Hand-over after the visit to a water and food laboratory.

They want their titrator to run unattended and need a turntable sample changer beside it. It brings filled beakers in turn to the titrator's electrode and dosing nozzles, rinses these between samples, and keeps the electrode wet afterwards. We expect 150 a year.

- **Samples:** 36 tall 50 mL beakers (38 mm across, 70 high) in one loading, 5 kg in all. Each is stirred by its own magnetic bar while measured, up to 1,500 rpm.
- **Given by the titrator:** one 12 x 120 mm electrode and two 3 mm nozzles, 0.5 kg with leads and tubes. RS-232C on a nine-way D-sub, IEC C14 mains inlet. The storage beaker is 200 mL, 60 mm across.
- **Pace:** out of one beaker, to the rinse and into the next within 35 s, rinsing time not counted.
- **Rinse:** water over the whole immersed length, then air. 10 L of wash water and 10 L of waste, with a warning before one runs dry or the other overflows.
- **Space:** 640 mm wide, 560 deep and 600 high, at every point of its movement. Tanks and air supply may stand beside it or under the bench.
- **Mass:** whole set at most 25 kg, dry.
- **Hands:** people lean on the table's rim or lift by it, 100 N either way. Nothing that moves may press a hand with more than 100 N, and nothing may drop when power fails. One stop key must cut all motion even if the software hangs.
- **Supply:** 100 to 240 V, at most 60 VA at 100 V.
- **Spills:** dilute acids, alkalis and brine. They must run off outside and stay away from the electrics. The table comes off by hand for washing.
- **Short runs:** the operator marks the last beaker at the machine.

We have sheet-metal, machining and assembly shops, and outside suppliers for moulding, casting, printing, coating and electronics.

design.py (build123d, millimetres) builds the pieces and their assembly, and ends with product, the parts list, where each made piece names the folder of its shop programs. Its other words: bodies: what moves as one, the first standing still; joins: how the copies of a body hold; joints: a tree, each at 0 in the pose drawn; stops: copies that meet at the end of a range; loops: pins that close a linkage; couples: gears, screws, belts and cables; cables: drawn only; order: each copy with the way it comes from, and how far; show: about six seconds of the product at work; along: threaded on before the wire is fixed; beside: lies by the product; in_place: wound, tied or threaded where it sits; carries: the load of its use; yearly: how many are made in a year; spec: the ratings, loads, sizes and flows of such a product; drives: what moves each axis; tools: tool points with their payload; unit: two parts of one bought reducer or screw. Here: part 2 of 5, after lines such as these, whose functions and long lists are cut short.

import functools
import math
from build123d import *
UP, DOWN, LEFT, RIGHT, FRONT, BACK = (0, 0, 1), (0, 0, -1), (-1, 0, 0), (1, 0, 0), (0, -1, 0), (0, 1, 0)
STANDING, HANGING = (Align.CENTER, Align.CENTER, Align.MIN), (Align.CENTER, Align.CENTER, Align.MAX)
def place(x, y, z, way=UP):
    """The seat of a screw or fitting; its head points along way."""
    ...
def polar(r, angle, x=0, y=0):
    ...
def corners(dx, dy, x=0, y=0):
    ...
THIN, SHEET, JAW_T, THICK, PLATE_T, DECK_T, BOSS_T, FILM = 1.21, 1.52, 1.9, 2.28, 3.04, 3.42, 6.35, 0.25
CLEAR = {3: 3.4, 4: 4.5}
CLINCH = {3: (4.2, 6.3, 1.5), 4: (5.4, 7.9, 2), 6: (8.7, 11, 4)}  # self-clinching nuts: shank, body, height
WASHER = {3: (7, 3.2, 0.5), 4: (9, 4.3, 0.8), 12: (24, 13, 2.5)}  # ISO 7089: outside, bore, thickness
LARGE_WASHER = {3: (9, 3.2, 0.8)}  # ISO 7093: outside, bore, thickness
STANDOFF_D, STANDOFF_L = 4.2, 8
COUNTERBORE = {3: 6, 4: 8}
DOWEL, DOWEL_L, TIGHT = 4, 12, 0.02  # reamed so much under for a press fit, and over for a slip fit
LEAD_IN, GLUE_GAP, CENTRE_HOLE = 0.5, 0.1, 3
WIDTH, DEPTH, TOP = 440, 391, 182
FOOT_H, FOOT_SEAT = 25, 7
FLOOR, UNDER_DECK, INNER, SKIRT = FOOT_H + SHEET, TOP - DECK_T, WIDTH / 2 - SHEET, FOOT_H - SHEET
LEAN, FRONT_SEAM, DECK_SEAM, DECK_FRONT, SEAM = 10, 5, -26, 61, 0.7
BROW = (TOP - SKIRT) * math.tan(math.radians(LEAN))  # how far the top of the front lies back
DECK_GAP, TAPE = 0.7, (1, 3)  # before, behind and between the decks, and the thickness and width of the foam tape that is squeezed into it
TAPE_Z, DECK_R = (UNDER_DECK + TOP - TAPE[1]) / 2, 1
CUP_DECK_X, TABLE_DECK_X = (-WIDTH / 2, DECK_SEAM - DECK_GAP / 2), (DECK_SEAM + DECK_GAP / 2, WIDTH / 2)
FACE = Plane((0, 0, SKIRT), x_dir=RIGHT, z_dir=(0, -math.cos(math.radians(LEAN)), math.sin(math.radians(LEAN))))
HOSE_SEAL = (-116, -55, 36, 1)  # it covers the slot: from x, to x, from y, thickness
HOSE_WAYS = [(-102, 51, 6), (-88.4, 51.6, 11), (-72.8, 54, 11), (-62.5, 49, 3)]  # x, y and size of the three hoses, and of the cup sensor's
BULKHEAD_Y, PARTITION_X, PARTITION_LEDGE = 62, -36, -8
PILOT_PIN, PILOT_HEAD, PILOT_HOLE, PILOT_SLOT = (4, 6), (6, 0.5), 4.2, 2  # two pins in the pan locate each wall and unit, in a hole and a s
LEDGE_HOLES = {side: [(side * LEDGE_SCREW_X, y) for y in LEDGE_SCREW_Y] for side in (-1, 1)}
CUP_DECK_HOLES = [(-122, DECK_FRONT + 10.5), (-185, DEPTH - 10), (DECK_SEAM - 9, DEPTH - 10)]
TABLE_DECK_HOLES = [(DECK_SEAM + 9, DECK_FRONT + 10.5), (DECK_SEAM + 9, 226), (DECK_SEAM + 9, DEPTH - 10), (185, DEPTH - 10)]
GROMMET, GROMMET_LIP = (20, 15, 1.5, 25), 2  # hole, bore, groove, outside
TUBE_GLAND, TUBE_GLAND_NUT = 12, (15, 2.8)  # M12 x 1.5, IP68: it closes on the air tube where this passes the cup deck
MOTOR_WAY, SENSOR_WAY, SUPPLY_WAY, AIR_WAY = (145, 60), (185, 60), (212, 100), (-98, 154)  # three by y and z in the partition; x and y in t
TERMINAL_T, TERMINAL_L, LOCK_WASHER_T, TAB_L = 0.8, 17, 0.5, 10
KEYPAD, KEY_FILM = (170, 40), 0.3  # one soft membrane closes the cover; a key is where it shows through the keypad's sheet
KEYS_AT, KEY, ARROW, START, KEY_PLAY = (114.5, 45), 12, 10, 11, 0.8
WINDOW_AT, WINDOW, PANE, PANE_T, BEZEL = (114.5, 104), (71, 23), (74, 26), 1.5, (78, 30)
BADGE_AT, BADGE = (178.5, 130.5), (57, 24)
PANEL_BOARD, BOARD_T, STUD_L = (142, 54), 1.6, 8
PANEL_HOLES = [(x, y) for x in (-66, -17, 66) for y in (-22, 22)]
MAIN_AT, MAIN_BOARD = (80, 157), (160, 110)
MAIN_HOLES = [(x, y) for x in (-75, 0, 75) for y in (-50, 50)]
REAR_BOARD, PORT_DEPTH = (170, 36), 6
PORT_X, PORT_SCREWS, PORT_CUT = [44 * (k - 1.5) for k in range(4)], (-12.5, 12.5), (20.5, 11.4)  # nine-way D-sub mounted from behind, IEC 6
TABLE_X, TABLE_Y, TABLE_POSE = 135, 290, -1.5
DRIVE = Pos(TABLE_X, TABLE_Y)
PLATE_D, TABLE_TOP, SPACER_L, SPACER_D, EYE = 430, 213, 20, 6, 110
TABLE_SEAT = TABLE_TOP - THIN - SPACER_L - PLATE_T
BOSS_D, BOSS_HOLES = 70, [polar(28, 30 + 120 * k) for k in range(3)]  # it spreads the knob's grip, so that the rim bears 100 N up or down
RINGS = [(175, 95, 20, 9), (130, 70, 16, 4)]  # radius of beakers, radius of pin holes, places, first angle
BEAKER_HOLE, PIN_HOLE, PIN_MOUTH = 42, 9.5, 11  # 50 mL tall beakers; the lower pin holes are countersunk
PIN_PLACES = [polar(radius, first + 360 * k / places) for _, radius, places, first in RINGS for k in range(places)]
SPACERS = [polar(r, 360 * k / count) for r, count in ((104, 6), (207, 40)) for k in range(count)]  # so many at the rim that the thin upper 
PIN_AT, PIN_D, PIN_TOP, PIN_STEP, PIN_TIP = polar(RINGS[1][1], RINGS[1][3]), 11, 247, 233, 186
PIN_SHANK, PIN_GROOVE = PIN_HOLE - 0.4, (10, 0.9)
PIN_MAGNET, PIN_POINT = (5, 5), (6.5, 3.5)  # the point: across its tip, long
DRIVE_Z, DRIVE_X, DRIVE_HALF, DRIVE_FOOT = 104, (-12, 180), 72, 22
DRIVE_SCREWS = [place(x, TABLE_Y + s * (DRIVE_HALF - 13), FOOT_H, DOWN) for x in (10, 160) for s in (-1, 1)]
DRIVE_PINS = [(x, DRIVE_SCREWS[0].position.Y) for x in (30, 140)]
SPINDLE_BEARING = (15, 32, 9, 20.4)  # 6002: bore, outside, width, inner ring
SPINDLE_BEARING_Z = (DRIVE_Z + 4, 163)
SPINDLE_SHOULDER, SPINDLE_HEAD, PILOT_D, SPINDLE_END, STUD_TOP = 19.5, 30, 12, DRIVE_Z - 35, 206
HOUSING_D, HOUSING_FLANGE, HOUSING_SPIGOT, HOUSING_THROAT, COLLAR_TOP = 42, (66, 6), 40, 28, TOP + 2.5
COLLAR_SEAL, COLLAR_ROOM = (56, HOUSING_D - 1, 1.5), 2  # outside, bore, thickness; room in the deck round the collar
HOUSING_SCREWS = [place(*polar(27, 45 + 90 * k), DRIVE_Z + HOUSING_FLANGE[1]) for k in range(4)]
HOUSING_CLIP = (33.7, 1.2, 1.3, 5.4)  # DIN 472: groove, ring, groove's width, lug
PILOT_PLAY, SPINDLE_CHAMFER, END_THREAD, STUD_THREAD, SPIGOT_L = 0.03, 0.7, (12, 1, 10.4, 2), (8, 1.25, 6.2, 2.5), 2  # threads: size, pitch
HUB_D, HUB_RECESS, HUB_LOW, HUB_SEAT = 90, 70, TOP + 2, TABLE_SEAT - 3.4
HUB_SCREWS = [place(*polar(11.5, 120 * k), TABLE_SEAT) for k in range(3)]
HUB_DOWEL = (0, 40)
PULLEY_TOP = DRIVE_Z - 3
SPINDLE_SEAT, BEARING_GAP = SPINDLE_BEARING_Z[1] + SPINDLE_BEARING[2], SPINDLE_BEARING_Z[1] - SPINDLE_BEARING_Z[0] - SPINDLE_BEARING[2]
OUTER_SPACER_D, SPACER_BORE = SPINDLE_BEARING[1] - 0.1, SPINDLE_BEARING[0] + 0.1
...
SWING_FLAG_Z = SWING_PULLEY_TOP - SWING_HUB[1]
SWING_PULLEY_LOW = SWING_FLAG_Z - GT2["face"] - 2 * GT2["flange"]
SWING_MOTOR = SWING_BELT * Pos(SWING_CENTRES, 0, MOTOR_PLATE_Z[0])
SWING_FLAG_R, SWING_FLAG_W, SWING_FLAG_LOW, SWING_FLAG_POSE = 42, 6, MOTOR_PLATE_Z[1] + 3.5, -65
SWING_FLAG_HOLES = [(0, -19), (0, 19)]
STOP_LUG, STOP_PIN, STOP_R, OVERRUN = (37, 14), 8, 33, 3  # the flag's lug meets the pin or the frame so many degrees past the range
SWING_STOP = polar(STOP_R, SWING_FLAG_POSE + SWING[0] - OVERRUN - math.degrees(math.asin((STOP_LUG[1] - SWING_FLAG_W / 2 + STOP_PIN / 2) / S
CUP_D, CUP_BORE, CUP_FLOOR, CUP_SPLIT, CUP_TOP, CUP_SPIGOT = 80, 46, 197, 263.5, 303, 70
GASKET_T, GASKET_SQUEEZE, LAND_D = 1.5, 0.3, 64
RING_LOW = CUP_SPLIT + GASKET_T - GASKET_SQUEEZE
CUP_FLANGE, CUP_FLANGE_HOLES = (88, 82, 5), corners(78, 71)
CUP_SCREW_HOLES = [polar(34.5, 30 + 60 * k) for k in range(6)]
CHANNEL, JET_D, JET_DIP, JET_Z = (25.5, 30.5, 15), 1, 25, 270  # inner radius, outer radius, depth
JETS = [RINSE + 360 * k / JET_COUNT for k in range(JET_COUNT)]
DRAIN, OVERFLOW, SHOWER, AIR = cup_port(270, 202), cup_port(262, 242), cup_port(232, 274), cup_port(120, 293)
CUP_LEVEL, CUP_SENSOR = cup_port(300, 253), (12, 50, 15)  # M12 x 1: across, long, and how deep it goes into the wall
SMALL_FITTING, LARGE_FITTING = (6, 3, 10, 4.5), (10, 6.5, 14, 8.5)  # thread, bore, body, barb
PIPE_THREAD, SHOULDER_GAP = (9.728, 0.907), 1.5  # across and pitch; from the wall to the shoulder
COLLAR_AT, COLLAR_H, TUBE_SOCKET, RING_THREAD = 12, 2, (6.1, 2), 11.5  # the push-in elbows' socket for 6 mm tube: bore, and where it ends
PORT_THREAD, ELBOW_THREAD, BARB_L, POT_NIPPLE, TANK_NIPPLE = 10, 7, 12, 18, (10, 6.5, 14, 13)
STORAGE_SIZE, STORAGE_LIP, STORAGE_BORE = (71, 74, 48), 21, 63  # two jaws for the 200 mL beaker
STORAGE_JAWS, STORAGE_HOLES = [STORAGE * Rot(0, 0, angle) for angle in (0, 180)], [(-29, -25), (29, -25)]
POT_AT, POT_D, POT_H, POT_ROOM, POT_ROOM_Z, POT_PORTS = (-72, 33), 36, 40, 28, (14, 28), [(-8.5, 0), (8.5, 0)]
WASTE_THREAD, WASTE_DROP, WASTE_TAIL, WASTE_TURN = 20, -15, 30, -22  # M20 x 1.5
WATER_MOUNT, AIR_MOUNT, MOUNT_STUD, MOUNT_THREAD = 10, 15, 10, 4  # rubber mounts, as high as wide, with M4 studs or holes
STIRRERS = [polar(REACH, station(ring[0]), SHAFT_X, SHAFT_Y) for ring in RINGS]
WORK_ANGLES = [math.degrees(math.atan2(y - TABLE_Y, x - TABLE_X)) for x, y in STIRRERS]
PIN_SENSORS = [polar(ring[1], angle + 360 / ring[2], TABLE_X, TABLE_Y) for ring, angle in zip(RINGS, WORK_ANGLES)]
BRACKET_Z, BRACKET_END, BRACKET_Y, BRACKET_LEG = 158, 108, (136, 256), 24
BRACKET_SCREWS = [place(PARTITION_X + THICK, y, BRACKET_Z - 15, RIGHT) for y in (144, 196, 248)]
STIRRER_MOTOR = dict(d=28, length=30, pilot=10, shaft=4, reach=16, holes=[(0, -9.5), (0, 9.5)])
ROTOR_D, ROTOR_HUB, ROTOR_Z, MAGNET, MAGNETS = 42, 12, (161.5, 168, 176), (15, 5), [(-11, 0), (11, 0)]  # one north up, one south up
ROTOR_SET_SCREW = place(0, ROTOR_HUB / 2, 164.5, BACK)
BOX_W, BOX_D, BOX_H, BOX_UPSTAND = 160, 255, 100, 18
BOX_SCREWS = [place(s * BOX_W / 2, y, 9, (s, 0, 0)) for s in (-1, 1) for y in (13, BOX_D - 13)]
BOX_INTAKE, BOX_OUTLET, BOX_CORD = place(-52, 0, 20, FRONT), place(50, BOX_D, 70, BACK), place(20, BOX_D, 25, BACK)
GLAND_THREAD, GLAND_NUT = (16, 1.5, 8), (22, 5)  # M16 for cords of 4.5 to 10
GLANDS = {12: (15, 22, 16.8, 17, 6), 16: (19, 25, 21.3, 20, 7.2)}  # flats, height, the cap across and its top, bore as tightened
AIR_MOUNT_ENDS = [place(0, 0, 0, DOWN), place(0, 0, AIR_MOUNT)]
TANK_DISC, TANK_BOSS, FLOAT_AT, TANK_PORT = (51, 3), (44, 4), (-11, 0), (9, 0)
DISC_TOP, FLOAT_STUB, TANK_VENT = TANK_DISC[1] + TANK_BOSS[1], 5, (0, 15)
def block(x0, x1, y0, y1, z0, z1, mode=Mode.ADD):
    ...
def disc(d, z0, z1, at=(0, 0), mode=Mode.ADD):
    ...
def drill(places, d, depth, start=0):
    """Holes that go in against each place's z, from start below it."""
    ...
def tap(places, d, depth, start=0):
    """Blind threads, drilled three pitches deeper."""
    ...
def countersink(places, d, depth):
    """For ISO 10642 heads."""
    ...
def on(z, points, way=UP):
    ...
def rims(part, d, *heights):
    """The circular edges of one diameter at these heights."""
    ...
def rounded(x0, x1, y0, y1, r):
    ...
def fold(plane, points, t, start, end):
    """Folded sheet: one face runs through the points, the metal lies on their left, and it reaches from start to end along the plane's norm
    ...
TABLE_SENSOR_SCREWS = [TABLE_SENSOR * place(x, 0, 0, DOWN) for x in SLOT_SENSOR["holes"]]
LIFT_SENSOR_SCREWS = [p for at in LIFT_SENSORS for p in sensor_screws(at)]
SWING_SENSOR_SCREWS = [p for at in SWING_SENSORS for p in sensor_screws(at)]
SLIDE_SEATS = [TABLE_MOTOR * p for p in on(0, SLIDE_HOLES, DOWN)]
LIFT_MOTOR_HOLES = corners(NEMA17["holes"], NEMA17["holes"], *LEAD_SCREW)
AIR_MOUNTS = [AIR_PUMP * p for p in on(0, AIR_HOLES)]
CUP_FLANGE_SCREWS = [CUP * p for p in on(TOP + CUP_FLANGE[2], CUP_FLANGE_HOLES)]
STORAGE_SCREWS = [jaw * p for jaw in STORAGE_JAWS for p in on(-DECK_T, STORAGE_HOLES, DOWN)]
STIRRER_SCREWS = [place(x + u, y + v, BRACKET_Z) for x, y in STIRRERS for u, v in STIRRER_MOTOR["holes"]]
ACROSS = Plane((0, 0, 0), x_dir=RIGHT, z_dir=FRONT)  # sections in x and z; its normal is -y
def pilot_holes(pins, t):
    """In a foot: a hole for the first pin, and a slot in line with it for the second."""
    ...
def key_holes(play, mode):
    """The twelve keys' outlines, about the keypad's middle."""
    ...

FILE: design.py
def make_keypad_sheet():
    with BuildPart() as sheet:
        with BuildSketch():
            Rectangle(*KEYPAD)
            key_holes(KEY_PLAY, Mode.SUBTRACT)
        extrude(amount=FILM)
    return sheet.part


def make_key_film():
    with BuildPart() as film:
        with BuildSketch():
            Rectangle(*KEYPAD)
        extrude(amount=KEY_FILM)
    return film.part


def make_display_overlay():
    with BuildPart() as overlay:
        with BuildSketch() as outline:
            with Locations(WINDOW_AT):
                Rectangle(*BEZEL)
            with Locations(BADGE_AT):
                Rectangle(*BADGE)
            fillet(outline.vertices(), 4)
            with Locations(WINDOW_AT):
                RectangleRounded(*WINDOW, 1.5, mode=Mode.SUBTRACT)
        extrude(amount=FILM)
    return overlay.part


def make_pane():
    with BuildPart() as pane:
        with BuildSketch():
            RectangleRounded(PANE[0] - 0.4, PANE[1] - 0.4, 1.5)
        extrude(amount=-PANE_T)
    return pane.part


def deck_outline(xs, beyond=0):
    return rounded(xs[0] - beyond, xs[1] + beyond, DECK_FRONT - beyond, DEPTH - DECK_GAP + beyond, DECK_R + beyond)


def deck(xs, holes):
    extrude(Pos(0, 0, UNDER_DECK) * deck_outline(xs), amount=DECK_T)
    countersink(on(TOP, holes), 4, DECK_T)


def make_table_deck_tape():
    """Along the deck's front, the seam and its rear."""
    thick, wide = TAPE
    with BuildPart() as tape:
        with BuildSketch(Plane.XY.offset(TAPE_Z)):
            add(deck_outline(TABLE_DECK_X, thick))
            add(deck_outline(TABLE_DECK_X), mode=Mode.SUBTRACT)
        extrude(amount=wide)
        block(WIDTH / 2 - DECK_R, WIDTH, 0, 2 * DEPTH, UNDER_DECK, TOP, Mode.SUBTRACT)
    return tape.part


def make_cup_deck_tape():
    """Along the deck's front or rear."""
    with BuildPart() as tape:
        block(DECK_R - WIDTH / 2, TABLE_DECK_X[0] - TAPE[0], 0, TAPE[0], TAPE_Z, TAPE_Z + TAPE[1])
    return tape.part


def make_cover_tape():
    """Down the seam between the front covers."""
    seam, foot = FRONT_SEAM - SEAM / 2, FACE.from_local_coords((0, 5, 0))
    with BuildPart() as tape:
        fold(Plane.YZ, [(DECK_FRONT - TAPE[0], TOP), (BROW, TOP), (foot.Y, foot.Z)], TAPE[1], seam, seam + TAPE[0])
    return tape.part


def make_hose_seal():
    """It lies on the left lip, over the slot, and is slit from its rear edge to each hose."""
    left, right, front, thick = HOSE_SEAL
    with BuildPart() as seal:
        block(left, right, front, DECK_FRONT, TOP, TOP + thick)
        for x, y, d in HOSE_WAYS:
            disc(d, TOP, TOP + thick, (x, y), Mode.SUBTRACT)
    return seal.part


def column_opening(back):
    return rounded(FRAME_X[0] - 1, FRAME_X[1] + 1, BLOCK_FRONT - 1, back, 1)


def make_cup_deck():
    with BuildPart() as plate:
        deck(CUP_DECK_X, CUP_DECK_HOLES + LEDGE_HOLES[-1])
        extrude(UNIT * Pos(0, 0, UNDER_DECK) * column_opening(FRAME_Y[1] + 0.5), amount=DECK_T, mode=Mode.SUBTRACT)
        drill(CUP_FLANGE_SCREWS, 3, 10)
        drill(STORAGE_SCREWS, CLEAR[3], DECK_T)
        drill(on(TOP, [AIR_WAY]), TUBE_GLAND + 0.3, DECK_T)
    return plate.part


def make_table_deck():
    with BuildPart() as plate:
        deck(TABLE_DECK_X, TABLE_DECK_HOLES + LEDGE_HOLES[1])
        drill([place(TABLE_X, TABLE_Y, TOP)], HOUSING_D + 2 * COLLAR_ROOM, DECK_T)
    return plate.part


def make_column():
    (left, right), back = COLUMN_X, FRAME_Y[1]
    with BuildPart() as shell:
        fold(Plane.XY, [(left, back), (left, COLUMN_FRONT), (right, COLUMN_FRONT), (right, back)], THIN, COLUMN_FOOT, COLUMN_TOP - 2 * THIN)
        fold(Plane.YZ, [(back, COLUMN_TOP), (COLUMN_FRONT, COLUMN_TOP), (COLUMN_FRONT, COLUMN_FOOT)], THIN, left + 2 * THIN, right - 2 * THIN)
        block(left, right, COLUMN_FRONT + 3 * THIN, back, COLUMN_TOP - THIN, COLUMN_TOP)
        for x in (left, right - THIN):
            block(x, x + THIN, COLUMN_FRONT + 3 * THIN, back, COLUMN_FOOT, COLUMN_TOP - THIN - 0.2)
        drill([place(0, 0, COLUMN_TOP)], COLUMN_HOLE, THIN)
        drill([place(*LEAD_SCREW, COLUMN_TOP)], LEAD_CLEAR, THIN)
    return shell.part


def make_column_back():
    with BuildPart() as back:
        block(*COLUMN_X, FRAME_Y[1], FRAME_Y[1] + THIN, COLUMN_FOOT, COLUMN_TOP)
        with BuildSketch(*map(Plane, COLUMN_SCREWS)):  # the column is pushed down into its seal, then screwed
            SlotCenterToCenter(COLUMN_SLOT, CLEAR[3], rotation=90)
        extrude(amount=-THIN, mode=Mode.SUBTRACT)
    return back.part


def make_column_seal():
    thick, beyond = COLUMN_SEAL
    with BuildPart() as seal:
        with BuildSketch():
            add(rounded(COLUMN_X[0] - beyond, COLUMN_X[1] + beyond, COLUMN_FRONT - beyond, FRAME_Y[1] + THIN + 2 * beyond, 2))
            add(column_opening(FRAME_Y[1]), mode=Mode.SUBTRACT)
        extrude(amount=thick)
    return seal.part


def make_beaker_holder():
    long, half, high = STORAGE_SIZE[0] / 2, STORAGE_SIZE[1] / 2, STORAGE_SIZE[2]
    with BuildPart() as holder:
        fold(Plane.YZ, [(STORAGE_LIP - half, high), (-half, high), (-half, 0), (STORAGE_LIP - half, 0)], JAW_T, -long, long)
        drill([place(0, 0, high)], STORAGE_BORE, high)  # the beaker stands on the deck, between lips at its foot and at its waist
        drill(on(JAW_T, STORAGE_HOLES), 3, JAW_T)
    return holder.part


# Table


def table_plate(t):
    disc(PLATE_D, 0, t)
    drill(on(t, SPACERS), CLEAR[3], t)
    drill(on(t, PIN_PLACES), PIN_HOLE, t)


def make_upper_plate():
    with BuildPart() as plate:
        table_plate(THIN)
        Hole(EYE / 2)
        for radius, _, places, first in RINGS:
            with PolarLocations(radius, places, first):
                Hole(BEAKER_HOLE / 2)
    return plate.part


def make_lower_plate():
    with BuildPart() as plate:
        table_plate(PLATE_T)
        Hole(PILOT_D / 2 + 0.1)
        drill(on(PLATE_T, [HUB_DOWEL]), DOWEL + 0.2, PLATE_T)
        countersink(on(0, SPACERS + BOSS_HOLES, DOWN), 3, PLATE_T)
        with Locations(*on(PLATE_T, PIN_PLACES)):
            Cone(PIN_HOLE / 2, PIN_MOUTH / 2, (PIN_MOUTH - PIN_HOLE) / 2, align=HANGING, mode=Mode.SUBTRACT)
    return plate.part


def make_table_boss():
    with BuildPart() as boss:
        disc(BOSS_D, 0, BOSS_T)
        Hole(PILOT_D / 2 + 0.5)
        drill(on(BOSS_T, BOSS_HOLES), 3, BOSS_T)
    return boss.part


def post(d, length, thread, depth):
    """A round spacer, tapped at both ends."""
    with BuildPart() as bar:
        disc(d, 0, length)
        chamfer(rims(bar.part, d, 0, length), 0.3)
        tap([place(0, 0, length), place(0, 0, 0, DOWN)], thread, depth)
    return bar.part


def make_table_spacer():
    return post(SPACER_D, SPACER_L, 3, SPACER_THREAD)


def make_end_pin():
    with BuildPart() as pin:
        disc(PIN_D, TABLE_TOP, PIN_TOP)
        disc(PIN_SHANK, PIN_TIP + PIN_POINT[1], TABLE_TOP)
        with Locations((0, 0, PIN_TIP)):
            Cone(PIN_POINT[0] / 2, PIN_SHANK / 2, PIN_POINT[1], align=STANDING)
        chamfer(rims(pin.part, PIN_D, PIN_TOP), LEAD_IN)
        groove(PIN_D, PIN_GROOVE[0], PIN_STEP - PIN_GROOVE[1], PIN_STEP)
        tap([place(0, 0, PIN_TOP)], 3, SPACER_THREAD)
        drill([place(0, 0, PIN_TIP, DOWN)], PIN_MAGNET[0] + GLUE_GAP, PIN_MAGNET[1])
    return pin.part


# Table drive


def make_drive_deck():
    front, back = TABLE_Y - DRIVE_HALF, TABLE_Y + DRIVE_HALF
    with BuildPart() as frame:
        fold(Plane.YZ, [(back - DRIVE_FOOT, FLOOR), (back, FLOOR), (back, DRIVE_Z), (front, DRIVE_Z), (front, FLOOR), (front + DRIVE_FOOT, FLOOR)], THICK, *DRIVE_X)
        drill([place(TABLE_X, TABLE_Y, DRIVE_Z)], HOUSING_SPIGOT + 0.2, THICK)
        drill([DRIVE * p for p in HOUSING_SCREWS], CLINCH[4][0], THICK, HOUSING_FLANGE[1])
        drill(DRIVE_SCREWS, CLINCH[4][0], THICK, SHEET)
        drill(TABLE_SENSOR_SCREWS, CLINCH[3][0], THICK, SLOT_SENSOR["base"])
        drill(SLIDE_SEATS, CLINCH[4][0], THICK, THICK)
        pilot_holes(DRIVE_PINS, THICK)
        with BuildSketch(Plane(TABLE_MOTOR * SLOTS).offset(THICK)):
            SlotCenterToCenter(TENSION, SLIDE_WINDOW)
        with BuildSketch(Plane(TABLE_SENSOR).offset(SLOT_SENSOR["base"])):
            Rectangle(SLOT_SENSOR["towers"] + 0.5, SLOT_SENSOR["width"] + 0.5)
        extrude(amount=THICK, mode=Mode.SUBTRACT)
    return frame.part


def make_motor_slide():
    with BuildPart() as slide:
        with BuildSketch():
            RectangleRounded(*SLIDE, 3)
            SlotCenterPoint((0, 0), (SLIDE_EYE[0], 0), 2 * SLIDE_EYE[1])
            Circle(GEARHEAD["pilot"] / 2 + 0.1, mode=Mode.SUBTRACT)
            with Locations(*[(x - SLOTS.position.X, y) for x, y in SLIDE_HOLES]):
                SlotCenterToCenter(TENSION, CLEAR[4], mode=Mode.SUBTRACT)
        extrude(amount=THICK)
        drill(on(THICK, GEARHEAD["holes"]), CLEAR[3], THICK)
        drill([place(SLIDE_EYE[0], 0, THICK)], SLIDE_EYE[1], THICK)
    return slide.part


def keyway(width, z0, z1, floor, side):
    """A round-ended slot in a shaft along z, open toward +x or -x."""
    with BuildSketch(Plane.YZ.offset(side * floor), mode=Mode.PRIVATE) as slot:
        with Locations((0, (z0 + z1) / 2)):
            SlotOverall(z1 - z0, width, rotation=90)
    extrude(slot.sketch, amount=10, dir=(side, 0, 0), mode=Mode.SUBTRACT)


def groove(d, root, z0, z1):
    disc(d + 1, z0, z1, mode=Mode.SUBTRACT)
    disc(root, z0, z1)


def make_spindle():
    bore = SPINDLE_BEARING[0]
    with BuildPart() as spindle:
        disc(END_THREAD[0], SPINDLE_END, JOURNAL_END)
        disc(bore, JOURNAL_END, SPINDLE_SEAT)
        disc(SPINDLE_SHOULDER, SPINDLE_SEAT, HEAD_LOW)
        disc(SPINDLE_HEAD, HEAD_LOW, HUB_SEAT)
        disc(PILOT_D - PILOT_PLAY, HUB_SEAT, PILOT_TOP - PILOT_CONE)
        with Locations((0, 0, PILOT_TOP)):
            Cone((PILOT_D - PILOT_PLAY) / 2, STUD_THREAD[0] / 2, PILOT_CONE, align=HANGING)
        disc(STUD_THREAD[0], PILOT_TOP, STUD_TOP)
        ends = [(END_THREAD[0], SPINDLE_END), (bore, JOURNAL_END), (STUD_THREAD[0], STUD_TOP)]
        chamfer([e for d, z in ends for e in rims(spindle.part, d, z)], SPINDLE_CHAMFER)
        groove(END_THREAD[0], END_THREAD[2], JOURNAL_END - END_THREAD[3], JOURNAL_END)
        groove(STUD_THREAD[0], STUD_THREAD[2], PILOT_TOP, PILOT_TOP + STUD_THREAD[3])
        keyway(TABLE_KEY[0], TABLE_KEY_Z - TABLE_KEY[1] / 2, TABLE_KEY_Z + TABLE_KEY[1] / 2, TABLE_KEY[2], 1)
        drill(HUB_SCREWS, 3, TABLE_SEAT - HEAD_LOW)
    return spindle.part


def make_housing():
    seat, clip = SPINDLE_BEARING[1], HOUSING_CLIP
    with BuildPart() as housing:
        disc(HOUSING_SPIGOT, DRIVE_Z - SPIGOT_L, DRIVE_Z)
        disc(HOUSING_FLANGE[0], DRIVE_Z, DRIVE_Z + HOUSING_FLANGE[1])
        disc(HOUSING_D, DRIVE_Z, COLLAR_TOP)
        Hole(HOUSING_THROAT / 2, 2 * COLLAR_TOP)
        disc(seat, SPINDLE_BEARING_Z[0], COLLAR_TOP, mode=Mode.SUBTRACT)
        chamfer(rims(housing.part, seat, COLLAR_TOP) + rims(housing.part, HOUSING_D, COLLAR_TOP) + rims(housing.part, HOUSING_SPIGOT, DRIVE_Z - SPIGOT_L), LEAD_IN)
        disc(clip[0], SPINDLE_SEAT, SPINDLE_SEAT + clip[2], mode=Mode.SUBTRACT)
        drill(HOUSING_SCREWS, CLEAR[4], HOUSING_FLANGE[1])
    return housing.part


def ring(outside, bore, length):
    with BuildPart() as sleeve:
        disc(outside, 0, length)
        Hole(bore / 2)
    return sleeve.part


def make_outer_spacer():
    return ring(OUTER_SPACER_D, HOUSING_THROAT, BEARING_GAP)


def make_inner_spacer():
    return ring(SPINDLE_SHOULDER, SPACER_BORE, BEARING_GAP)


def make_pulley_spacer():
    return ring(SPINDLE_SHOULDER, SPACER_BORE, SPINDLE_BEARING_Z[0] - PULLEY_TOP)


def make_collar_seal():
    return ring(*COLLAR_SEAL)


def make_hub():
    with BuildPart() as hub:
        disc(HUB_D, HUB_LOW, TABLE_SEAT)
        disc(HUB_RECESS, HUB_LOW, HUB_SEAT, mode=Mode.SUBTRACT)  # the skirt throws spills clear of the collar
        disc(PILOT_D, HUB_LOW, TABLE_SEAT, mode=Mode.SUBTRACT)
        chamfer(rims(hub.part, HUB_D, HUB_LOW) + rims(hub.part, PILOT_D, HUB_SEAT), LEAD_IN)
        countersink(HUB_SCREWS, 3, TABLE_SEAT - HUB_SEAT)
        drill(on(TABLE_SEAT, [HUB_DOWEL]), DOWEL - TIGHT, TABLE_SEAT - HUB_LOW)
    return hub.part


def make_home_disc():
    with BuildPart() as plate:
        with BuildSketch():
            Circle(DISC_D / 2)
            Circle(DISC_EYE / 2, mode=Mode.SUBTRACT)
            with PolarLocations(DISC_D / 2, 1, HOME_AT):
                Rectangle(2 * NOTCH_DEPTH, HOME_NOTCH, mode=Mode.SUBTRACT)
            for (_, _, places, first), work in zip(RINGS, WORK_ANGLES):  # the sensor stands in front
                with PolarLocations(DISC_D / 2, places, first - work - 90):
                    Rectangle(2 * NOTCH_DEPTH, PLACE_NOTCH, mode=Mode.SUBTRACT)
        extrude(amount=THIN)
        drill(on(THIN, DISC_HOLES), CLEAR[3], THIN)
    return plate.part


def make_stirrer_bracket():
    with BuildPart() as bracket:
        fold(ACROSS, [(BRACKET_END, BRACKET_Z), (PARTITION_X, BRACKET_Z), (PARTITION_X, BRACKET_Z - BRACKET_LEG)], THICK, -BRACKET_Y[1], -BRACKET_Y[0])
        drill(BRACKET_SCREWS + STIRRER_SCREWS, CLEAR[3], THICK)
        drill(on(BRACKET_Z, STIRRERS), STIRRER_MOTOR["pilot"] + 0.2, THICK)
        drill(on(BRACKET_Z, PIN_SENSORS), 8.4, THICK)
    return bracket.part


def make_stirrer_rotor():
    low, shoulder, top = ROTOR_Z
    with BuildPart() as rotor:
        disc(ROTOR_HUB, low, shoulder)
        disc(ROTOR_D, shoulder, top)
        disc(STIRRER_MOTOR["shaft"] + TIGHT, low, top, mode=Mode.SUBTRACT)
        chamfer(rims(rotor.part, ROTOR_HUB, low) + rims(rotor.part, ROTOR_D, top), LEAD_IN)
        drill(on(top, MAGNETS), MAGNET[0] + GLUE_GAP, MAGNET[1])
        drill([ROTOR_SET_SCREW], 3, ROTOR_HUB / 2)
    return rotor.part


# Lift and swing


def make_frame_back():
    thick = FRAME_Y[1] - FRAME_Y[0]
    with BuildPart() as frame:
        block(*FRAME_X, *FRAME_Y, FLOOR, FRAME_TOP)
        for screws, dowels in zip(FRAME_SCREWS, FRAME_DOWELS):
            drill(screws, CLEAR[4], thick)
            drill(screws, COUNTERBORE[4], thick, -thick)
            drill(dowels, DOWEL + TIGHT, 2 * thick, -thick)
        drill(COLUMN_SCREWS + LIFT_SENSOR_SCREWS, 3, 2 * thick)
        tap(FRAME_FOOT_SCREWS, 4, POST_THREAD, SHEET)
        drill(on(FLOOR, FRAME_PINS, DOWN), PILOT_HOLE, PILOT_PIN[1])
    return frame.part


def shelf(level, xs, front, zs):
    """A plate that is screwed and dowelled by its rear edge to the frame."""
    extrude(Pos(0, 0, zs[0]) * rounded(*xs, front, FRAME_Y[0], BLOCK_R), amount=zs[1] - zs[0])
    tap(FRAME_SCREWS[level], 4, FRAME_THREAD, FRAME_SCREW_GRIP)
    drill(FRAME_DOWELS[level], DOWEL - TIGHT, DOWEL_L / 2 + 1, DOWEL_L / 2)


def bore(part, d, z0, z1, at=(0, 0), mouth=None):
    """A seat with a lead-in at its mouth, which is on top unless named."""
    disc(d, z0, z1, at, Mode.SUBTRACT)
    chamfer(ShapeList(rims(part.part, d, z1 if mouth is None else mouth)).sort_by(lambda e: math.dist(at, tuple(e.arc_center)[:2]))[0], LEAD_IN)

def make_motor_plate():
    low, top = MOTOR_PLATE_Z
    with BuildPart() as plate:
        shelf(0, MOTOR_PLATE_X, MOTOR_PLATE_FRONT, MOTOR_PLATE_Z)
        disc(SHAFT_WAY, low, top, mode=Mode.SUBTRACT)
        disc(NEMA17["pilot"] + 0.1, low, top, LEAD_SCREW, Mode.SUBTRACT)
        disc(LEAD_WAY[2], low, top, LEAD_WAY[:2], Mode.SUBTRACT)
        drill(on(top, LIFT_MOTOR_HOLES), CLEAR[3], top - low)
        drill(on(top, POSTS), CLEAR[4], top - low)
        drill(SWING_SENSOR_SCREWS, 3, 20)
        drill(on(top, [SWING_STOP]), STOP_PIN - TIGHT, top - low)
        with BuildSketch(Plane(SWING_MOTOR * SLOTS)):
            SlotCenterToCenter(TENSION, NEMA17["pilot"] + 0.4)
            with GridLocations(NEMA17["holes"], NEMA17["holes"], 2, 2):
                SlotCenterToCenter(TENSION, CLEAR[3])
        extrude(amount=top - low, mode=Mode.SUBTRACT)
    return plate.part


def make_post():
    return post(POST_D, MOTOR_PLATE_Z[0] - FLOOR, 4, POST_THREAD)


def make_bearing_block():
    low, top = BEARING_BLOCK_Z
    with BuildPart() as plate:
        shelf(1, FRAME_X, BLOCK_FRONT, BEARING_BLOCK_Z)
        disc(SLEEVE_THROAT, low, top, mode=Mode.SUBTRACT)
        bore(plate, SLEEVE_BEARING[1], SLEEVE_SEAT, top)
        bore(plate, GUIDE_D + TIGHT, low, top, GUIDE)
        disc(LEAD_CLEAR, low, top, LEAD_SCREW, Mode.SUBTRACT)
        disc(LEAD_WAY[2], low, top, LEAD_WAY[:2], Mode.SUBTRACT)
        tap(on(top, SLEEVE_CAP_HOLES), 3, CAP_THREAD)
        drill(GUIDE_SET_SCREWS[:1], 4, 16, -2)
    return plate.part


def make_top_block():
    low, top = TOP_BLOCK_Z
    with BuildPart() as plate:
        shelf(2, FRAME_X, BLOCK_FRONT, TOP_BLOCK_Z)
        bore(plate, SHAFT_BUSH[1], low, top)
        bore(plate, SMALL_BUSH[1], low, top, LEAD_SCREW)
        bore(plate, GUIDE_D + TIGHT, low, top, GUIDE)
        drill(GUIDE_SET_SCREWS[1:], 4, 16, -2)
    return plate.part


def guide_slot(at, z0, z1):
    with BuildSketch(Plane(at).offset(z0), mode=Mode.PRIVATE) as slot:
        SlotCenterToCenter(*GUIDE_SLOT)
    extrude(slot.sketch, amount=z1 - z0, mode=Mode.SUBTRACT)


def make_carriage():
    low, top = CARRIAGE_Z
    with BuildPart() as carriage:
        extrude(Pos(0, 0, low) * rounded(*CARRIAGE_X, *CARRIAGE_Y, BLOCK_R), amount=top - low)
        disc(CARRIAGE_THROAT, low, top, mode=Mode.SUBTRACT)
        bore(carriage, CARRIAGE_BEARING[1], CARRIAGE_SEAT, top)
        bore(carriage, NUT_ROOM, low, top, LEAD_SCREW, low)
        guide_slot(CARRIAGE_SLOT, low, top)
        drill(on(top, CARRIAGE_CAP_HOLES), 3, top - low)
        tap(on(low, NUT_HOLES, DOWN), 3, NUT_THREAD)
        tap(LIFT_FLAG_SCREWS, 3, CAP_THREAD, THIN)
    return carriage.part


def make_sleeve_cap():
    with BuildPart() as cap:
        with BuildSketch():
            RectangleRounded(SLEEVE_BEARING[1] + 3, 52, 10)
            Circle(SLEEVE_THROAT / 2, mode=Mode.SUBTRACT)
        extrude(amount=THIN)
        drill(on(THIN, SLEEVE_CAP_HOLES), CLEAR[3], THIN)
    return cap.part


def make_carriage_cap():
    with BuildPart() as cap:
        with BuildSketch() as outline:
            Circle(CARRIAGE_BEARING[1] / 2 + 2.5)
            SlotCenterPoint((0, 0), CARRIAGE_CAP_HOLES[0], 8)
            Circle(CARRIAGE_THROAT / 2, mode=Mode.SUBTRACT)
        extrude(amount=THIN)
        drill(on(THIN, CARRIAGE_CAP_HOLES), CLEAR[3], THIN)
    return cap.part


def make_lift_flag():
    face, middle = CARRIAGE_Y[1], sum(CARRIAGE_Z) / 2
    with BuildPart() as flag:
        fold(Plane.XY, [(-32, face), (LIFT_FLAG_X + THIN / 2, face), (LIFT_FLAG_X + THIN / 2, LIFT_FLAG_TIP)], THIN, middle - LIFT_FLAG_H / 2, middle + LIFT_FLAG_H / 2)
        drill(LIFT_FLAG_SCREWS, CLEAR[3], THIN)
    return flag.part


def make_swing_flag():
    reach, top, half = SWING_FLAG_R + SHEET / 2, SWING_FLAG_Z + SHEET, SWING_FLAG_W / 2
    with BuildPart() as flag:
        fold(ACROSS, [(reach, SWING_FLAG_LOW), (reach, top), (0, top)], SHEET, -half, half)
        block(0, STOP_LUG[0], half - STOP_LUG[1], half, SWING_FLAG_Z, top)
        disc(SWING_HUB[0] + 17, SWING_FLAG_Z, top)
        disc(SWING_HUB[0] + 0.3, SWING_FLAG_Z, top, mode=Mode.SUBTRACT)
        drill(on(top, SWING_FLAG_HOLES), CLEAR[3], SHEET)
    return flag.part


def make_sleeve():
    (low, top), d, clip = SLEEVE_Z, SLEEVE_BEARING[0], SLEEVE_CLIP
    with BuildPart() as sleeve:
        disc(d, low, top)
        disc(SLEEVE_COLLAR[0], SWING_PULLEY_TOP, SLEEVE_SEAT)
        for z in (SWING_PULLEY_LOW - clip[2], BEARING_BLOCK_Z[1]):
            groove(d, clip[0], z, z + clip[2])
        disc(SHAFT_D, low, top, mode=Mode.SUBTRACT)
        disc(SLEEVE_RELIEF, low, top - SLEEVE_LAND, mode=Mode.SUBTRACT)
        chamfer(rims(sleeve.part, d, low, top) + rims(sleeve.part, SHAFT_D, top), LEAD_IN)
        keyway(SWING_KEY[0], *SWING_KEY_Z, 0, -1)
    return sleeve.part


def make_key(width, length, high):
    with BuildPart() as key:
        with BuildSketch(Plane.YZ):
            SlotOverall(length, width, rotation=90)
        extrude(amount=high)
    return key.part


def make_swing_key():
    """It reaches from the pulley, through the sleeve, into the shaft's long keyway."""
    width, length, face, back = SWING_KEY
    return make_key(width, length, back - face)


def make_arm_shaft():
    d, clip = SHAFT_D - SHAFT_PLAY, SHAFT_CLIP
    with BuildPart() as shaft:
        disc(d, SHAFT_LOW, SHAFT_TOP)
        disc(SHAFT_D, CARRIAGE_SEAT, CARRIAGE_Z[1])
        chamfer(rims(shaft.part, d, SHAFT_LOW, SHAFT_TOP), SHAFT_CHAMFER)
        for z in (CARRIAGE_SEAT - clip[2], CARRIAGE_Z[1]):
            groove(d, clip[0], z, z + clip[2])
        keyway(SWING_KEY[0] + SHAFT_PLAY, SHAFT_LOW - SWING_KEY[0], KEYWAY_TOP, KEYWAY_FLOOR, -1)
        with Locations((0, 0, LAP_Z)), PolarLocations(SHAFT_D / 2, 2, 90, 180):  # flats for the arm's two set screws
            Box(2 * FLAT[0], d, FLAT[1], mode=Mode.SUBTRACT)
        with Locations(place(0, 0, SHAFT_TOP), place(0, 0, SHAFT_LOW, DOWN)):  # it is ground between centres
            Cone(0, CENTRE_HOLE / 2, CENTRE_HOLE * math.cos(math.radians(30)), align=HANGING, mode=Mode.SUBTRACT)
    return shaft.part


def make_stop():
    return ring(STOP_D, GUIDE_D - SOFT_GRIP, STOP_T)


def make_wiper(bush):
    return ring(bush[3], bush[0] - SOFT_GRIP, WIPER_T)


def make_lift_knob():
    d, low, top = LIFT_KNOB
    with BuildPart() as knob:
        disc(d, low, top)
        chamfer(rims(knob.part, d, low, top), LEAD_IN)
        disc(SMALL_BUSH[0] + TIGHT, low, MOTOR_PLATE_Z[0] + LEAD_L, mode=Mode.SUBTRACT)
        drill([LIFT_KNOB_SCREW], 3, d / 2)
    return knob.part


# Arm


def counterbore(places, depth):
    drill(places, CLEAR[3], depth)
    drill(places, COUNTERBORE[3], SINK, -SINK)


def make_arm_hub():
    half = ARM_W / 2
    with BuildPart() as hub:
        block(ARM_TAIL, LAP[0], -half, half, *ARM_Z)
        block(LAP[0], LAP[1] - LAP_RELIEF, -half, half, ARM_Z[0], LAP_Z)
        bore(hub, SHAFT_D, ARM_Z[0], SHAFT_TOP, mouth=ARM_Z[0])
        drill(LAP_SCREWS, 3, ARM_Z[1] - ARM_Z[0])
        drill([ARM_SET_SCREW], 3, half, -1)
        drill([TAIL_SET_SCREW], 6, half, -1)
    return hub.part


def make_arm_bar():
    half = ARM_W / 2
    with BuildPart() as bar:
        block(*LAP, -half, half, LAP_Z, ARM_Z[1])
        block(LAP[1], DROP[1], -half, half, *ARM_Z)
        block(*DROP[:2], -half, half, HEEL_Z, ARM_Z[0])
        counterbore(LAP_SCREWS, ARM_Z[1] - LAP_Z)
        tap(DROP_SCREWS[1::2], 3, DROP_THREAD, DROP[2] - DROP[1] - SINK)
        drill(DROP_SCREWS[::2], 3, DROP[2] - DROP[0] - SINK)
    return bar.part


def make_drop_bar():
    half = ARM_W / 2
    with BuildPart() as bar:
        block(DROP[0], DROP[2], -half, half, HOLDER_Z[0], HEEL_Z)
        block(*DROP[1:], -half, half, HEEL_Z, ARM_Z[1])
        counterbore(DROP_SCREWS + HOLDER_SCREWS, DROP[2] - DROP[0])
    return bar.part


def make_holder():
    low, top = HOLDER_Z
    with BuildPart() as holder:
        block(DROP[2], REACH, -HOLDER_W / 2, HOLDER_W / 2, low, top)
        disc(HOLDER_W, low, top, (REACH, 0))
        bore(holder, CARTRIDGE_D, low, top, (REACH, 0))
        tap(HOLDER_SCREWS, 3, HOLDER_THREAD, DROP[2] - DROP[0] - SINK)
        drill([place(CLAMP_AT, 0, top)], 4, top - low)
        drill(CARTRIDGE_INSERTS, INSERT_D, HOLDER_W / 2, -1)
    return holder.part


def make_cartridge():
    top = HOLDER_Z[1] + CARTRIDGE_FLANGE[1]
    with BuildPart() as plug:
        disc(CARTRIDGE_D - CARTRIDGE_PLAY, CARTRIDGE_FOOT, top)
        disc(CARTRIDGE_FLANGE[0], HOLDER_Z[1], top)
        chamfer(rims(plug.part, CARTRIDGE_D - CARTRIDGE_PLAY, CARTRIDGE_FOOT), LEAD_IN)
        for x, y, d, seat in CARTRIDGE_BORES:
            disc(d, CARTRIDGE_FOOT, top, (x, y), Mode.SUBTRACT)
            disc(seat, CARTRIDGE_FOOT, CARTRIDGE_FOOT + O_RING_ROOM, (x, y), Mode.SUBTRACT)
        disc(*HEAD_SEAT, top, CARTRIDGE_BORES[0][:2], Mode.SUBTRACT)
        tap(on(CARTRIDGE_FOOT, RETAINER_HOLES, DOWN), 3, RETAINER_THREAD)
        keyway(INDEX_SLOT[0], HOLDER_MID - INDEX_SLOT[1] / 2, HOLDER_MID + INDEX_SLOT[1] / 2, INDEX_SLOT[2], 1)
    return plug.part


def make_retainer():
    """It squeezes the O-rings, which bulge inward and hold electrode and nozzles at the depth they are pushed to."""
    with BuildPart() as plate:
        disc(CARTRIDGE_D - CARTRIDGE_PLAY, 0, RETAINER_T)
        for x, y, d, _ in CARTRIDGE_BORES:
            disc(d, 0, RETAINER_T, (x, y), Mode.SUBTRACT)
        drill(on(RETAINER_T, RETAINER_HOLES), CLEAR[3], RETAINER_T)
    return plate.part


def make_clamp_plate():
    with BuildPart() as plate:
        with BuildSketch():
            RectangleRounded(*CLAMP_PLATE, 2)
            Circle(CLEAR[4] / 2, mode=Mode.SUBTRACT)
        extrude(amount=THIN)
    return plate.part


# Rinse station


def port(at, reach):
    """A radial Rp 1/8 thread for an elbow, and the passage behind it."""
    drill([at], PIPE_THREAD[0], min(PORT_THREAD, reach))
    drill([at], round(PIPE_THREAD[0] - PIPE_THREAD[1], 1), reach)


def make_cup():
    with BuildPart() as cup:
        disc(CUP_SPIGOT, TOP, TOP + CUP_FLANGE[2])
        disc(CUP_D, TOP + CUP_FLANGE[2], CUP_SPLIT)
        bore(cup, CUP_BORE, CUP_FLOOR, CUP_SPLIT)
        chamfer(rims(cup.part, CUP_SPIGOT, TOP), LEAD_IN)
        tap(on(CUP_SPLIT, CUP_SCREW_HOLES), 3, RING_THREAD)
        for at in (DRAIN, OVERFLOW):
            port(at, (CUP_D - CUP_BORE) / 2 + 1)
        drill([CUP_LEVEL], CUP_SENSOR[0], CUP_SENSOR[2])  # 2 mm of wall stay between the sensor and the water
    return cup.part


def make_cup_flange():
    with BuildPart() as flange:
        with BuildSketch():
            RectangleRounded(*CUP_FLANGE[:2], 3)
            Circle(CUP_SPIGOT / 2 + 0.1, mode=Mode.SUBTRACT)
        extrude(amount=CUP_FLANGE[2])
        drill(on(CUP_FLANGE[2], CUP_FLANGE_HOLES), CLEAR[3], CUP_FLANGE[2])
    return flange.part


def jet(angle):
    """Where a jet leaves the ring's bore; z points the way the water goes."""
    return Rot(0, 0, angle) * Pos(CUP_BORE / 2, 0, JET_Z) * Rot(0, -90 - JET_DIP, 0)


def make_rinse_ring():
    inner, outer, depth = CHANNEL
    with BuildPart() as rinse:
        disc(CUP_D, RING_LOW + GASKET_SQUEEZE, CUP_TOP)
        disc(LAND_D, RING_LOW, CUP_TOP)  # two narrow lands press into the gasket until the rim lies on it
        bore(rinse, CUP_BORE, RING_LOW, CUP_TOP)
        chamfer(rims(rinse.part, CUP_D, CUP_TOP), LEAD_IN)
        with BuildSketch(Plane.XY.offset(RING_LOW)):
            Circle(outer)
            Circle(inner, mode=Mode.SUBTRACT)
        extrude(amount=depth, mode=Mode.SUBTRACT)
        countersink(on(CUP_TOP, CUP_SCREW_HOLES), 3, CUP_TOP - RING_LOW)
        port(SHOWER, CUP_D / 2 - outer + 0.5)
        port(AIR, (CUP_D - CUP_BORE) / 2 + 1)
        drill([jet(angle) for angle in JETS], JET_D, 5, -1)
    return rinse.part


def make_gasket():
    with BuildPart() as gasket:
        disc(CUP_D, 0, GASKET_T)
        Hole(CUP_BORE / 2)
        drill(on(GASKET_T, CUP_SCREW_HOLES), CLEAR[3], GASKET_T)
    return gasket.part


def make_drain_pot():
    with BuildPart() as pot:
        disc(POT_D, 0, POT_H)
        chamfer(rims(pot.part, POT_D, 0, POT_H), LEAD_IN)
        disc(WASTE_THREAD, 0, POT_ROOM_Z[0], mode=Mode.SUBTRACT)
        disc(POT_ROOM, *POT_ROOM_Z, mode=Mode.SUBTRACT)
        drill(on(POT_H, POT_PORTS), LARGE_FITTING[0], POT_H - POT_ROOM_Z[1])
    return pot.part


# Pump box and tanks


def make_box_base():
    half, high = BOX_W / 2 - THIN, BOX_H - THIN - 0.2
    with BuildPart() as base:
        fold(Plane.YZ, [(0, high), (0, 0), (BOX_D, 0), (BOX_D, high)], SHEET, 2 * SHEET - half, half - 2 * SHEET)
        fold(ACROSS, [(-half, BOX_UPSTAND), (-half, 0), (half, 0), (half, BOX_UPSTAND)], SHEET, 3 * SHEET - BOX_D, -3 * SHEET)
        with BuildSketch(ACROSS, ACROSS.offset(SHEET - BOX_D)):
            with Locations((0, 3 * SHEET)):
                RectangleRounded(2 * half - 0.4, high - 3 * SHEET, 1.2, align=(Align.CENTER, Align.MIN))
        extrude(amount=-SHEET)
        drill(BOX_SCREWS, CLINCH[3][0], SHEET, THIN)
        drill(AIR_MOUNTS, CLEAR[4], SHEET)
        drill([BOX_INTAKE, BOX_OUTLET], 10.2, SHEET)
        drill([BOX_CORD], GLAND_THREAD[0] + 0.2, SHEET)
    return base.part


def make_box_cover():
    half = BOX_W / 2
    with BuildPart() as cover:
        fold(ACROSS, [(half, 0), (half, BOX_H), (-half, BOX_H), (-half, 0)], THIN, -BOX_D, 0)
        drill(BOX_SCREWS, CLEAR[3], THIN)
    return cover.part


def make_tank_disc():
    top = DISC_TOP
    with BuildPart() as lid:
        disc(TANK_DISC[0], 0, TANK_DISC[1])
        disc(TANK_BOSS[0], 0, top)
        chamfer(rims(lid.part, TANK_BOSS[0], top), LEAD_IN)
        drill(on(top, [FLOAT_AT]), 8.5, top)
        drill(on(top, [TANK_VENT]), 3, top)
        drill(on(top, [TANK_PORT]), LARGE_FITTING[0], top)
    return lid.part


# Circuit boards


def board(size, holes, d=3.2):
    with BuildPart() as bare:
        Box(*size, BOARD_T, align=STANDING)
        drill(on(BOARD_T, holes), d, BOARD_T)
    return bare.part


def make_main_board():
    return board(MAIN_BOARD, MAIN_HOLES)


def make_panel_board():
    return board(PANEL_BOARD, PANEL_HOLES)


def make_rear_board():
    return board(REAR_BOARD, [(x + u, 0) for x in PORT_X for u in PORT_SCREWS])


# Standard parts


def hexagon(flats, z0, z1, mode=Mode.ADD):
    with BuildSketch(Plane.XY.offset(z0), mode=Mode.PRIVATE) as outline:
        RegularPolygon(flats / 2, 6, major_radius=False)
    extrude(outline.sketch, amount=z1 - z0, mode=mode)


def make_pan_screw(d, length):
    across, high = {2.5: (5, 2.1), 3: (5.6, 2.4), 4: (8, 3.1), 6: (12, 4.6)}[d]
    with BuildPart() as screw:
        disc(across, 0, high)
        fillet(rims(screw.part, across, high), high / 2)
        disc(d, -length, 0)
        with Locations((0, 0, high)), PolarLocations(0, 2, angular_range=180):
            Box(0.55 * across, 0.2 * d, 0.6 * high, align=HANGING, mode=Mode.SUBTRACT)
    return screw.part


def make_cap_screw(d, length):
    with BuildPart() as screw:
        disc({3: 5.5, 4: 7}[d], 0, d)
        disc(d, -length, 0)
        hexagon(d / 2 + 1, 0.45 * d, d, Mode.SUBTRACT)
    return screw.part


def make_sunk_screw(d, length):
    with BuildPart() as screw:
        Cone(d / 2, 1.12 * d, 0.62 * d, align=HANGING)
        disc(d, -length, 0)
        hexagon(d / 2 + 0.5, -0.44 * d, 0, Mode.SUBTRACT)
    return screw.part


def make_set_screw(d, length):
    with BuildPart() as screw:
        disc(d, -length, 0)
        hexagon(d / 2, -1.5, 0, Mode.SUBTRACT)
    return screw.part


def make_nut(d, _):
    flats, high = {3: (5.5, 2.4), 4: (7, 3.2), 8: (13, 4), 10: (16, 5), 12: (18, 6)}[d]
    with BuildPart() as nut:
        hexagon(flats, 0, high)
        Hole(d / 2)
    return nut.part


def make_lock_nut(d, _):
    with BuildPart() as nut:
        add(make_nut(d, 0))
        disc(6.6, 0, 5)
        Hole(d / 2)
    return nut.part


def make_washer(d, _):
    return ring(*WASHER[d])


def make_large_washer(d, _):
    return ring(*LARGE_WASHER[d])


def make_insert(d, length):
    with BuildPart() as insert:
        disc(INSERT_D, -length, 0)
        Hole(d / 2)
    return insert.part


def make_pin(d, length):
    with BuildPart() as pin:
        disc(d, 0, length)
        chamfer(rims(pin.part, d, 0, length), 0.2)
    return pin.part


def make_clinch_nut(d, _):
    shank, body, high = CLINCH[d]
    with BuildPart() as nut:
        disc(shank, -0.9, 0)
        disc(body, 0, high)
        Hole(d / 2)
    return nut.part


def make_standoff(d, length):
    return ring(STANDOFF_D, d, length)


def make_stick_on_foot(d, high):
    with BuildPart() as foot:
        Cone(0.42 * d, d / 2, high, align=HANGING)
    return foot.part


def make_gland(d, _):
    flats, high, cap, shoulder, way = GLANDS[d]
    with BuildPart() as gland:
        disc(d, -GLAND_THREAD[2], 0)
        hexagon(flats, 0, 3.5)
        disc(0.8 * flats, 3.5, high)
        disc(cap, 5.5, shoulder)
        Hole(way / 2)
    return gland.part


def make_o_ring(bore, cord):
    with BuildPart() as o_ring:
        Torus((bore + cord) / 2, cord / 2)
    return o_ring.part


STANDARDS = {"ISO7045": make_pan_screw, "ISO4762": make_cap_screw, "ISO10642": make_sunk_screw, "DIN965": make_sunk_screw, "ISO4026": make_set_screw, "ISO4032": make_nut, "ISO4035": make_nut,
             "ISO10511": make_lock_nut, "INSERT": make_insert, "ISO7089": make_washer, "ISO2338": make_pin, "STUD": make_pin, "MAGNET": make_pin, "CLINCH": make_clinch_nut,
             "STANDOFF": make_standoff, "FOOT": make_stick_on_foot, "GLAND": make_gland, "ORING": make_o_ring, "ISO7093": make_large_washer}


@functools.cache
def standard(name):
    family, size = name.split()
    d, _, length = size.lstrip("M").partition("x")
    return STANDARDS[family](float(d), float(length or 0))


def make_inner_ring(bearing):
    return ring(bearing[3], bearing[0], bearing[2])


def make_outer_ring(bearing):
    return ring(bearing[1], bearing[3] + 0.1, bearing[2])


def make_circlip(size, side):
    """DIN 471 on a shaft (side 1) or DIN 472 in a bore (side -1)."""
    root, thick, _, lug = size
    r, holes = root / 2, [polar(root / 2 + side * lug / 2, a) for a in (-110, -70)]
    with BuildPart() as clip:
        with BuildSketch():
            Circle(max(r, r + side * lug / 2))
            Circle(min(r, r + side * lug / 2), mode=Mode.SUBTRACT)
            with Locations(*holes):
                Circle(lug / 2 - 0.1)
                Circle(lug / 5, mode=Mode.SUBTRACT)
            Rectangle(r / 4, 2 * r, align=(Align.CENTER, Align.MAX), mode=Mode.SUBTRACT)
        extrude(amount=thick)
    return clip.part


def make_bush(size):
    shaft, outside, length, flange = size
    with BuildPart() as bush:
        disc(outside, 1 - length, 0)
        disc(flange, 0, 1)
        Hole(shaft / 2 + 0.025)
    return bush.part


def make_guide_rod():
    return make_pin(GUIDE_D, FRAME_TOP - BEARING_BLOCK_Z[0])


def make_pilot_pin():
    d, long = PILOT_PIN
    with BuildPart() as pin:
        disc(PILOT_HEAD[0], -PILOT_HEAD[1], 0)
        disc(d, 0, long)
        chamfer(rims(pin.part, d, long), 1)
    return pin.part


def make_foot():
    with BuildPart() as foot:
        Cone(16, 19, FOOT_H, align=HANGING)
        disc(13, -FOOT_H, -FOOT_SEAT, mode=Mode.SUBTRACT)
        Hole(3.2)
    return foot.part


def make_grommet(hole, way, panel, outside):
    with BuildPart() as grommet:
        disc(outside, -panel - GROMMET_LIP, GROMMET_LIP)
        fillet(grommet.edges().filter_by(GeomType.CIRCLE), GROMMET_LIP / 2)
        groove(outside, hole, -panel, 0)
        Hole(way / 2)
    return grommet.part


def make_lock_washer():
    with BuildPart() as washer:
        disc(8, 0, LOCK_WASHER_T)
        Hole(2.15)
        with PolarLocations(4, 11):
            Box(2, 0.5, LOCK_WASHER_T, align=STANDING, mode=Mode.SUBTRACT)
    return washer.part


def make_weld_bush(d, outside, long):
    with BuildPart() as bush:
        disc(outside, 0, long)
        disc(outside + 1, 0, 0.8)
        disc(d, 1.5, long, mode=Mode.SUBTRACT)
    return bush.part


def make_earth_tab():
    with BuildPart() as tab:
        disc(8, 0, TERMINAL_T)
        Box(6.3, TERMINAL_T, TAB_L, align=STANDING)
    return tab.part


def make_water_mount():
    with BuildPart() as mount:
        disc(WATER_MOUNT, 0, WATER_MOUNT)
        disc(4, -MOUNT_STUD, WATER_MOUNT + MOUNT_STUD)
    return mount.part


def make_air_mount():
    with BuildPart() as mount:
        disc(AIR_MOUNT, 0, AIR_MOUNT)
        drill(AIR_MOUNT_ENDS, 4, MOUNT_THREAD)
    return mount.part


def make_thumb_screw(d, high, flutes):
    with BuildPart() as screw:
        disc(d, 0, high)
        chamfer(rims(screw.part, d, high), 0.6)
        with PolarLocations(d / 2, flutes):
            Box(0.6, 0.6, high, rotation=(0, 0, 45), align=STANDING, mode=Mode.SUBTRACT)
        disc(4, -THUMB_L, 0)
    return screw.part


# Motors, pulleys and belts


def motor_body(face):
    """A NEMA 17 frame that ends at this height."""
    half, rear = NEMA17["side"] / 2, face - NEMA17["length"]
    with BuildSketch(Plane.XY.offset(rear), mode=Mode.PRIVATE) as frame:
        Rectangle(2 * half, 2 * half)
        chamfer(frame.vertices(), 4.5)
    extrude(frame.sketch, amount=NEMA17["length"])
    block(half, half + 4, -8, 8, rear, rear + 8)  # socket of the leads


def motor_nose(size, holes):
    disc(size["pilot"], 0, size["pilot_h"])
    disc(size["shaft"] + 0.1, -12, 2, mode=Mode.SUBTRACT)
    drill(on(0, holes), 3, 4.5)


def make_stepper():
    with BuildPart() as motor:
        motor_body(0)
        motor_nose(NEMA17, corners(NEMA17["holes"], NEMA17["holes"]))
    return motor.part


def make_geared_stepper():
    with BuildPart() as motor:
        motor_body(-GEARHEAD["length"])
        disc(GEARHEAD["d"], -GEARHEAD["length"], 0)
        motor_nose(GEARHEAD, GEARHEAD["holes"])
    return motor.part


def make_motor_shaft(size):
    d, reach = size["shaft"], size["reach"]
    with BuildPart() as shaft:
        disc(d, -11, reach)
        block(-d, d, d / 2 - SHAFT_FLAT, d, 3, reach, Mode.SUBTRACT)
    return shaft.part


def make_lead_screw():
    with BuildPart() as screw:
        disc(NEMA17["shaft"], -11, 2)
        disc(8, 2, LEAD_L)
    return screw.part


def make_lead_nut():
    with BuildPart() as nut:
        disc(22, -NUT_FLANGE, 0)
        disc(NUT_BARREL, -5, 10)
        Hole(4)
        drill(on(0, [(x - LEAD_SCREW[0], y - LEAD_SCREW[1]) for x, y in NUT_HOLES]), 3.5, NUT_FLANGE)
    return nut.part


def pulley_blank(form, teeth, hub, shaft, flange=None):
    """Two flanges above z = 0, and a hub below."""
    r, top = teeth * form["pitch"] / math.tau, form["face"] + 2 * form["flange"]
    disc(2 * r - 4, 0, top)
    for z in (0, top - form["flange"]):
        disc(flange or 2 * r + 1.8, z, z + form["flange"])
    disc(hub[0], -hub[1], 0)
    disc(shaft, -hub[1], top, mode=Mode.SUBTRACT)


def pulley_teeth(form, teeth, phase=0):
    pitch_r, step = teeth * form["pitch"] / math.tau, 360 / teeth
    r = pitch_r - form["land"]
    floor = r - form["depth"] - 0.1
    mouth, bottom = (math.degrees((w / 2 + 0.05) / r) for w in (form["root"], form["tip"]))
    outline = [polar(*p) for a in ((k + phase) * step for k in range(teeth)) for p in ((r, a - mouth), (floor, a - bottom), (floor, a + bottom), (r, a + mouth))]
    extrude(Pos(0, 0, form["flange"]) * Face(Wire.make_polygon(outline), [Wire.make_circle(pitch_r - 2)]), amount=form["face"], dir=UP)
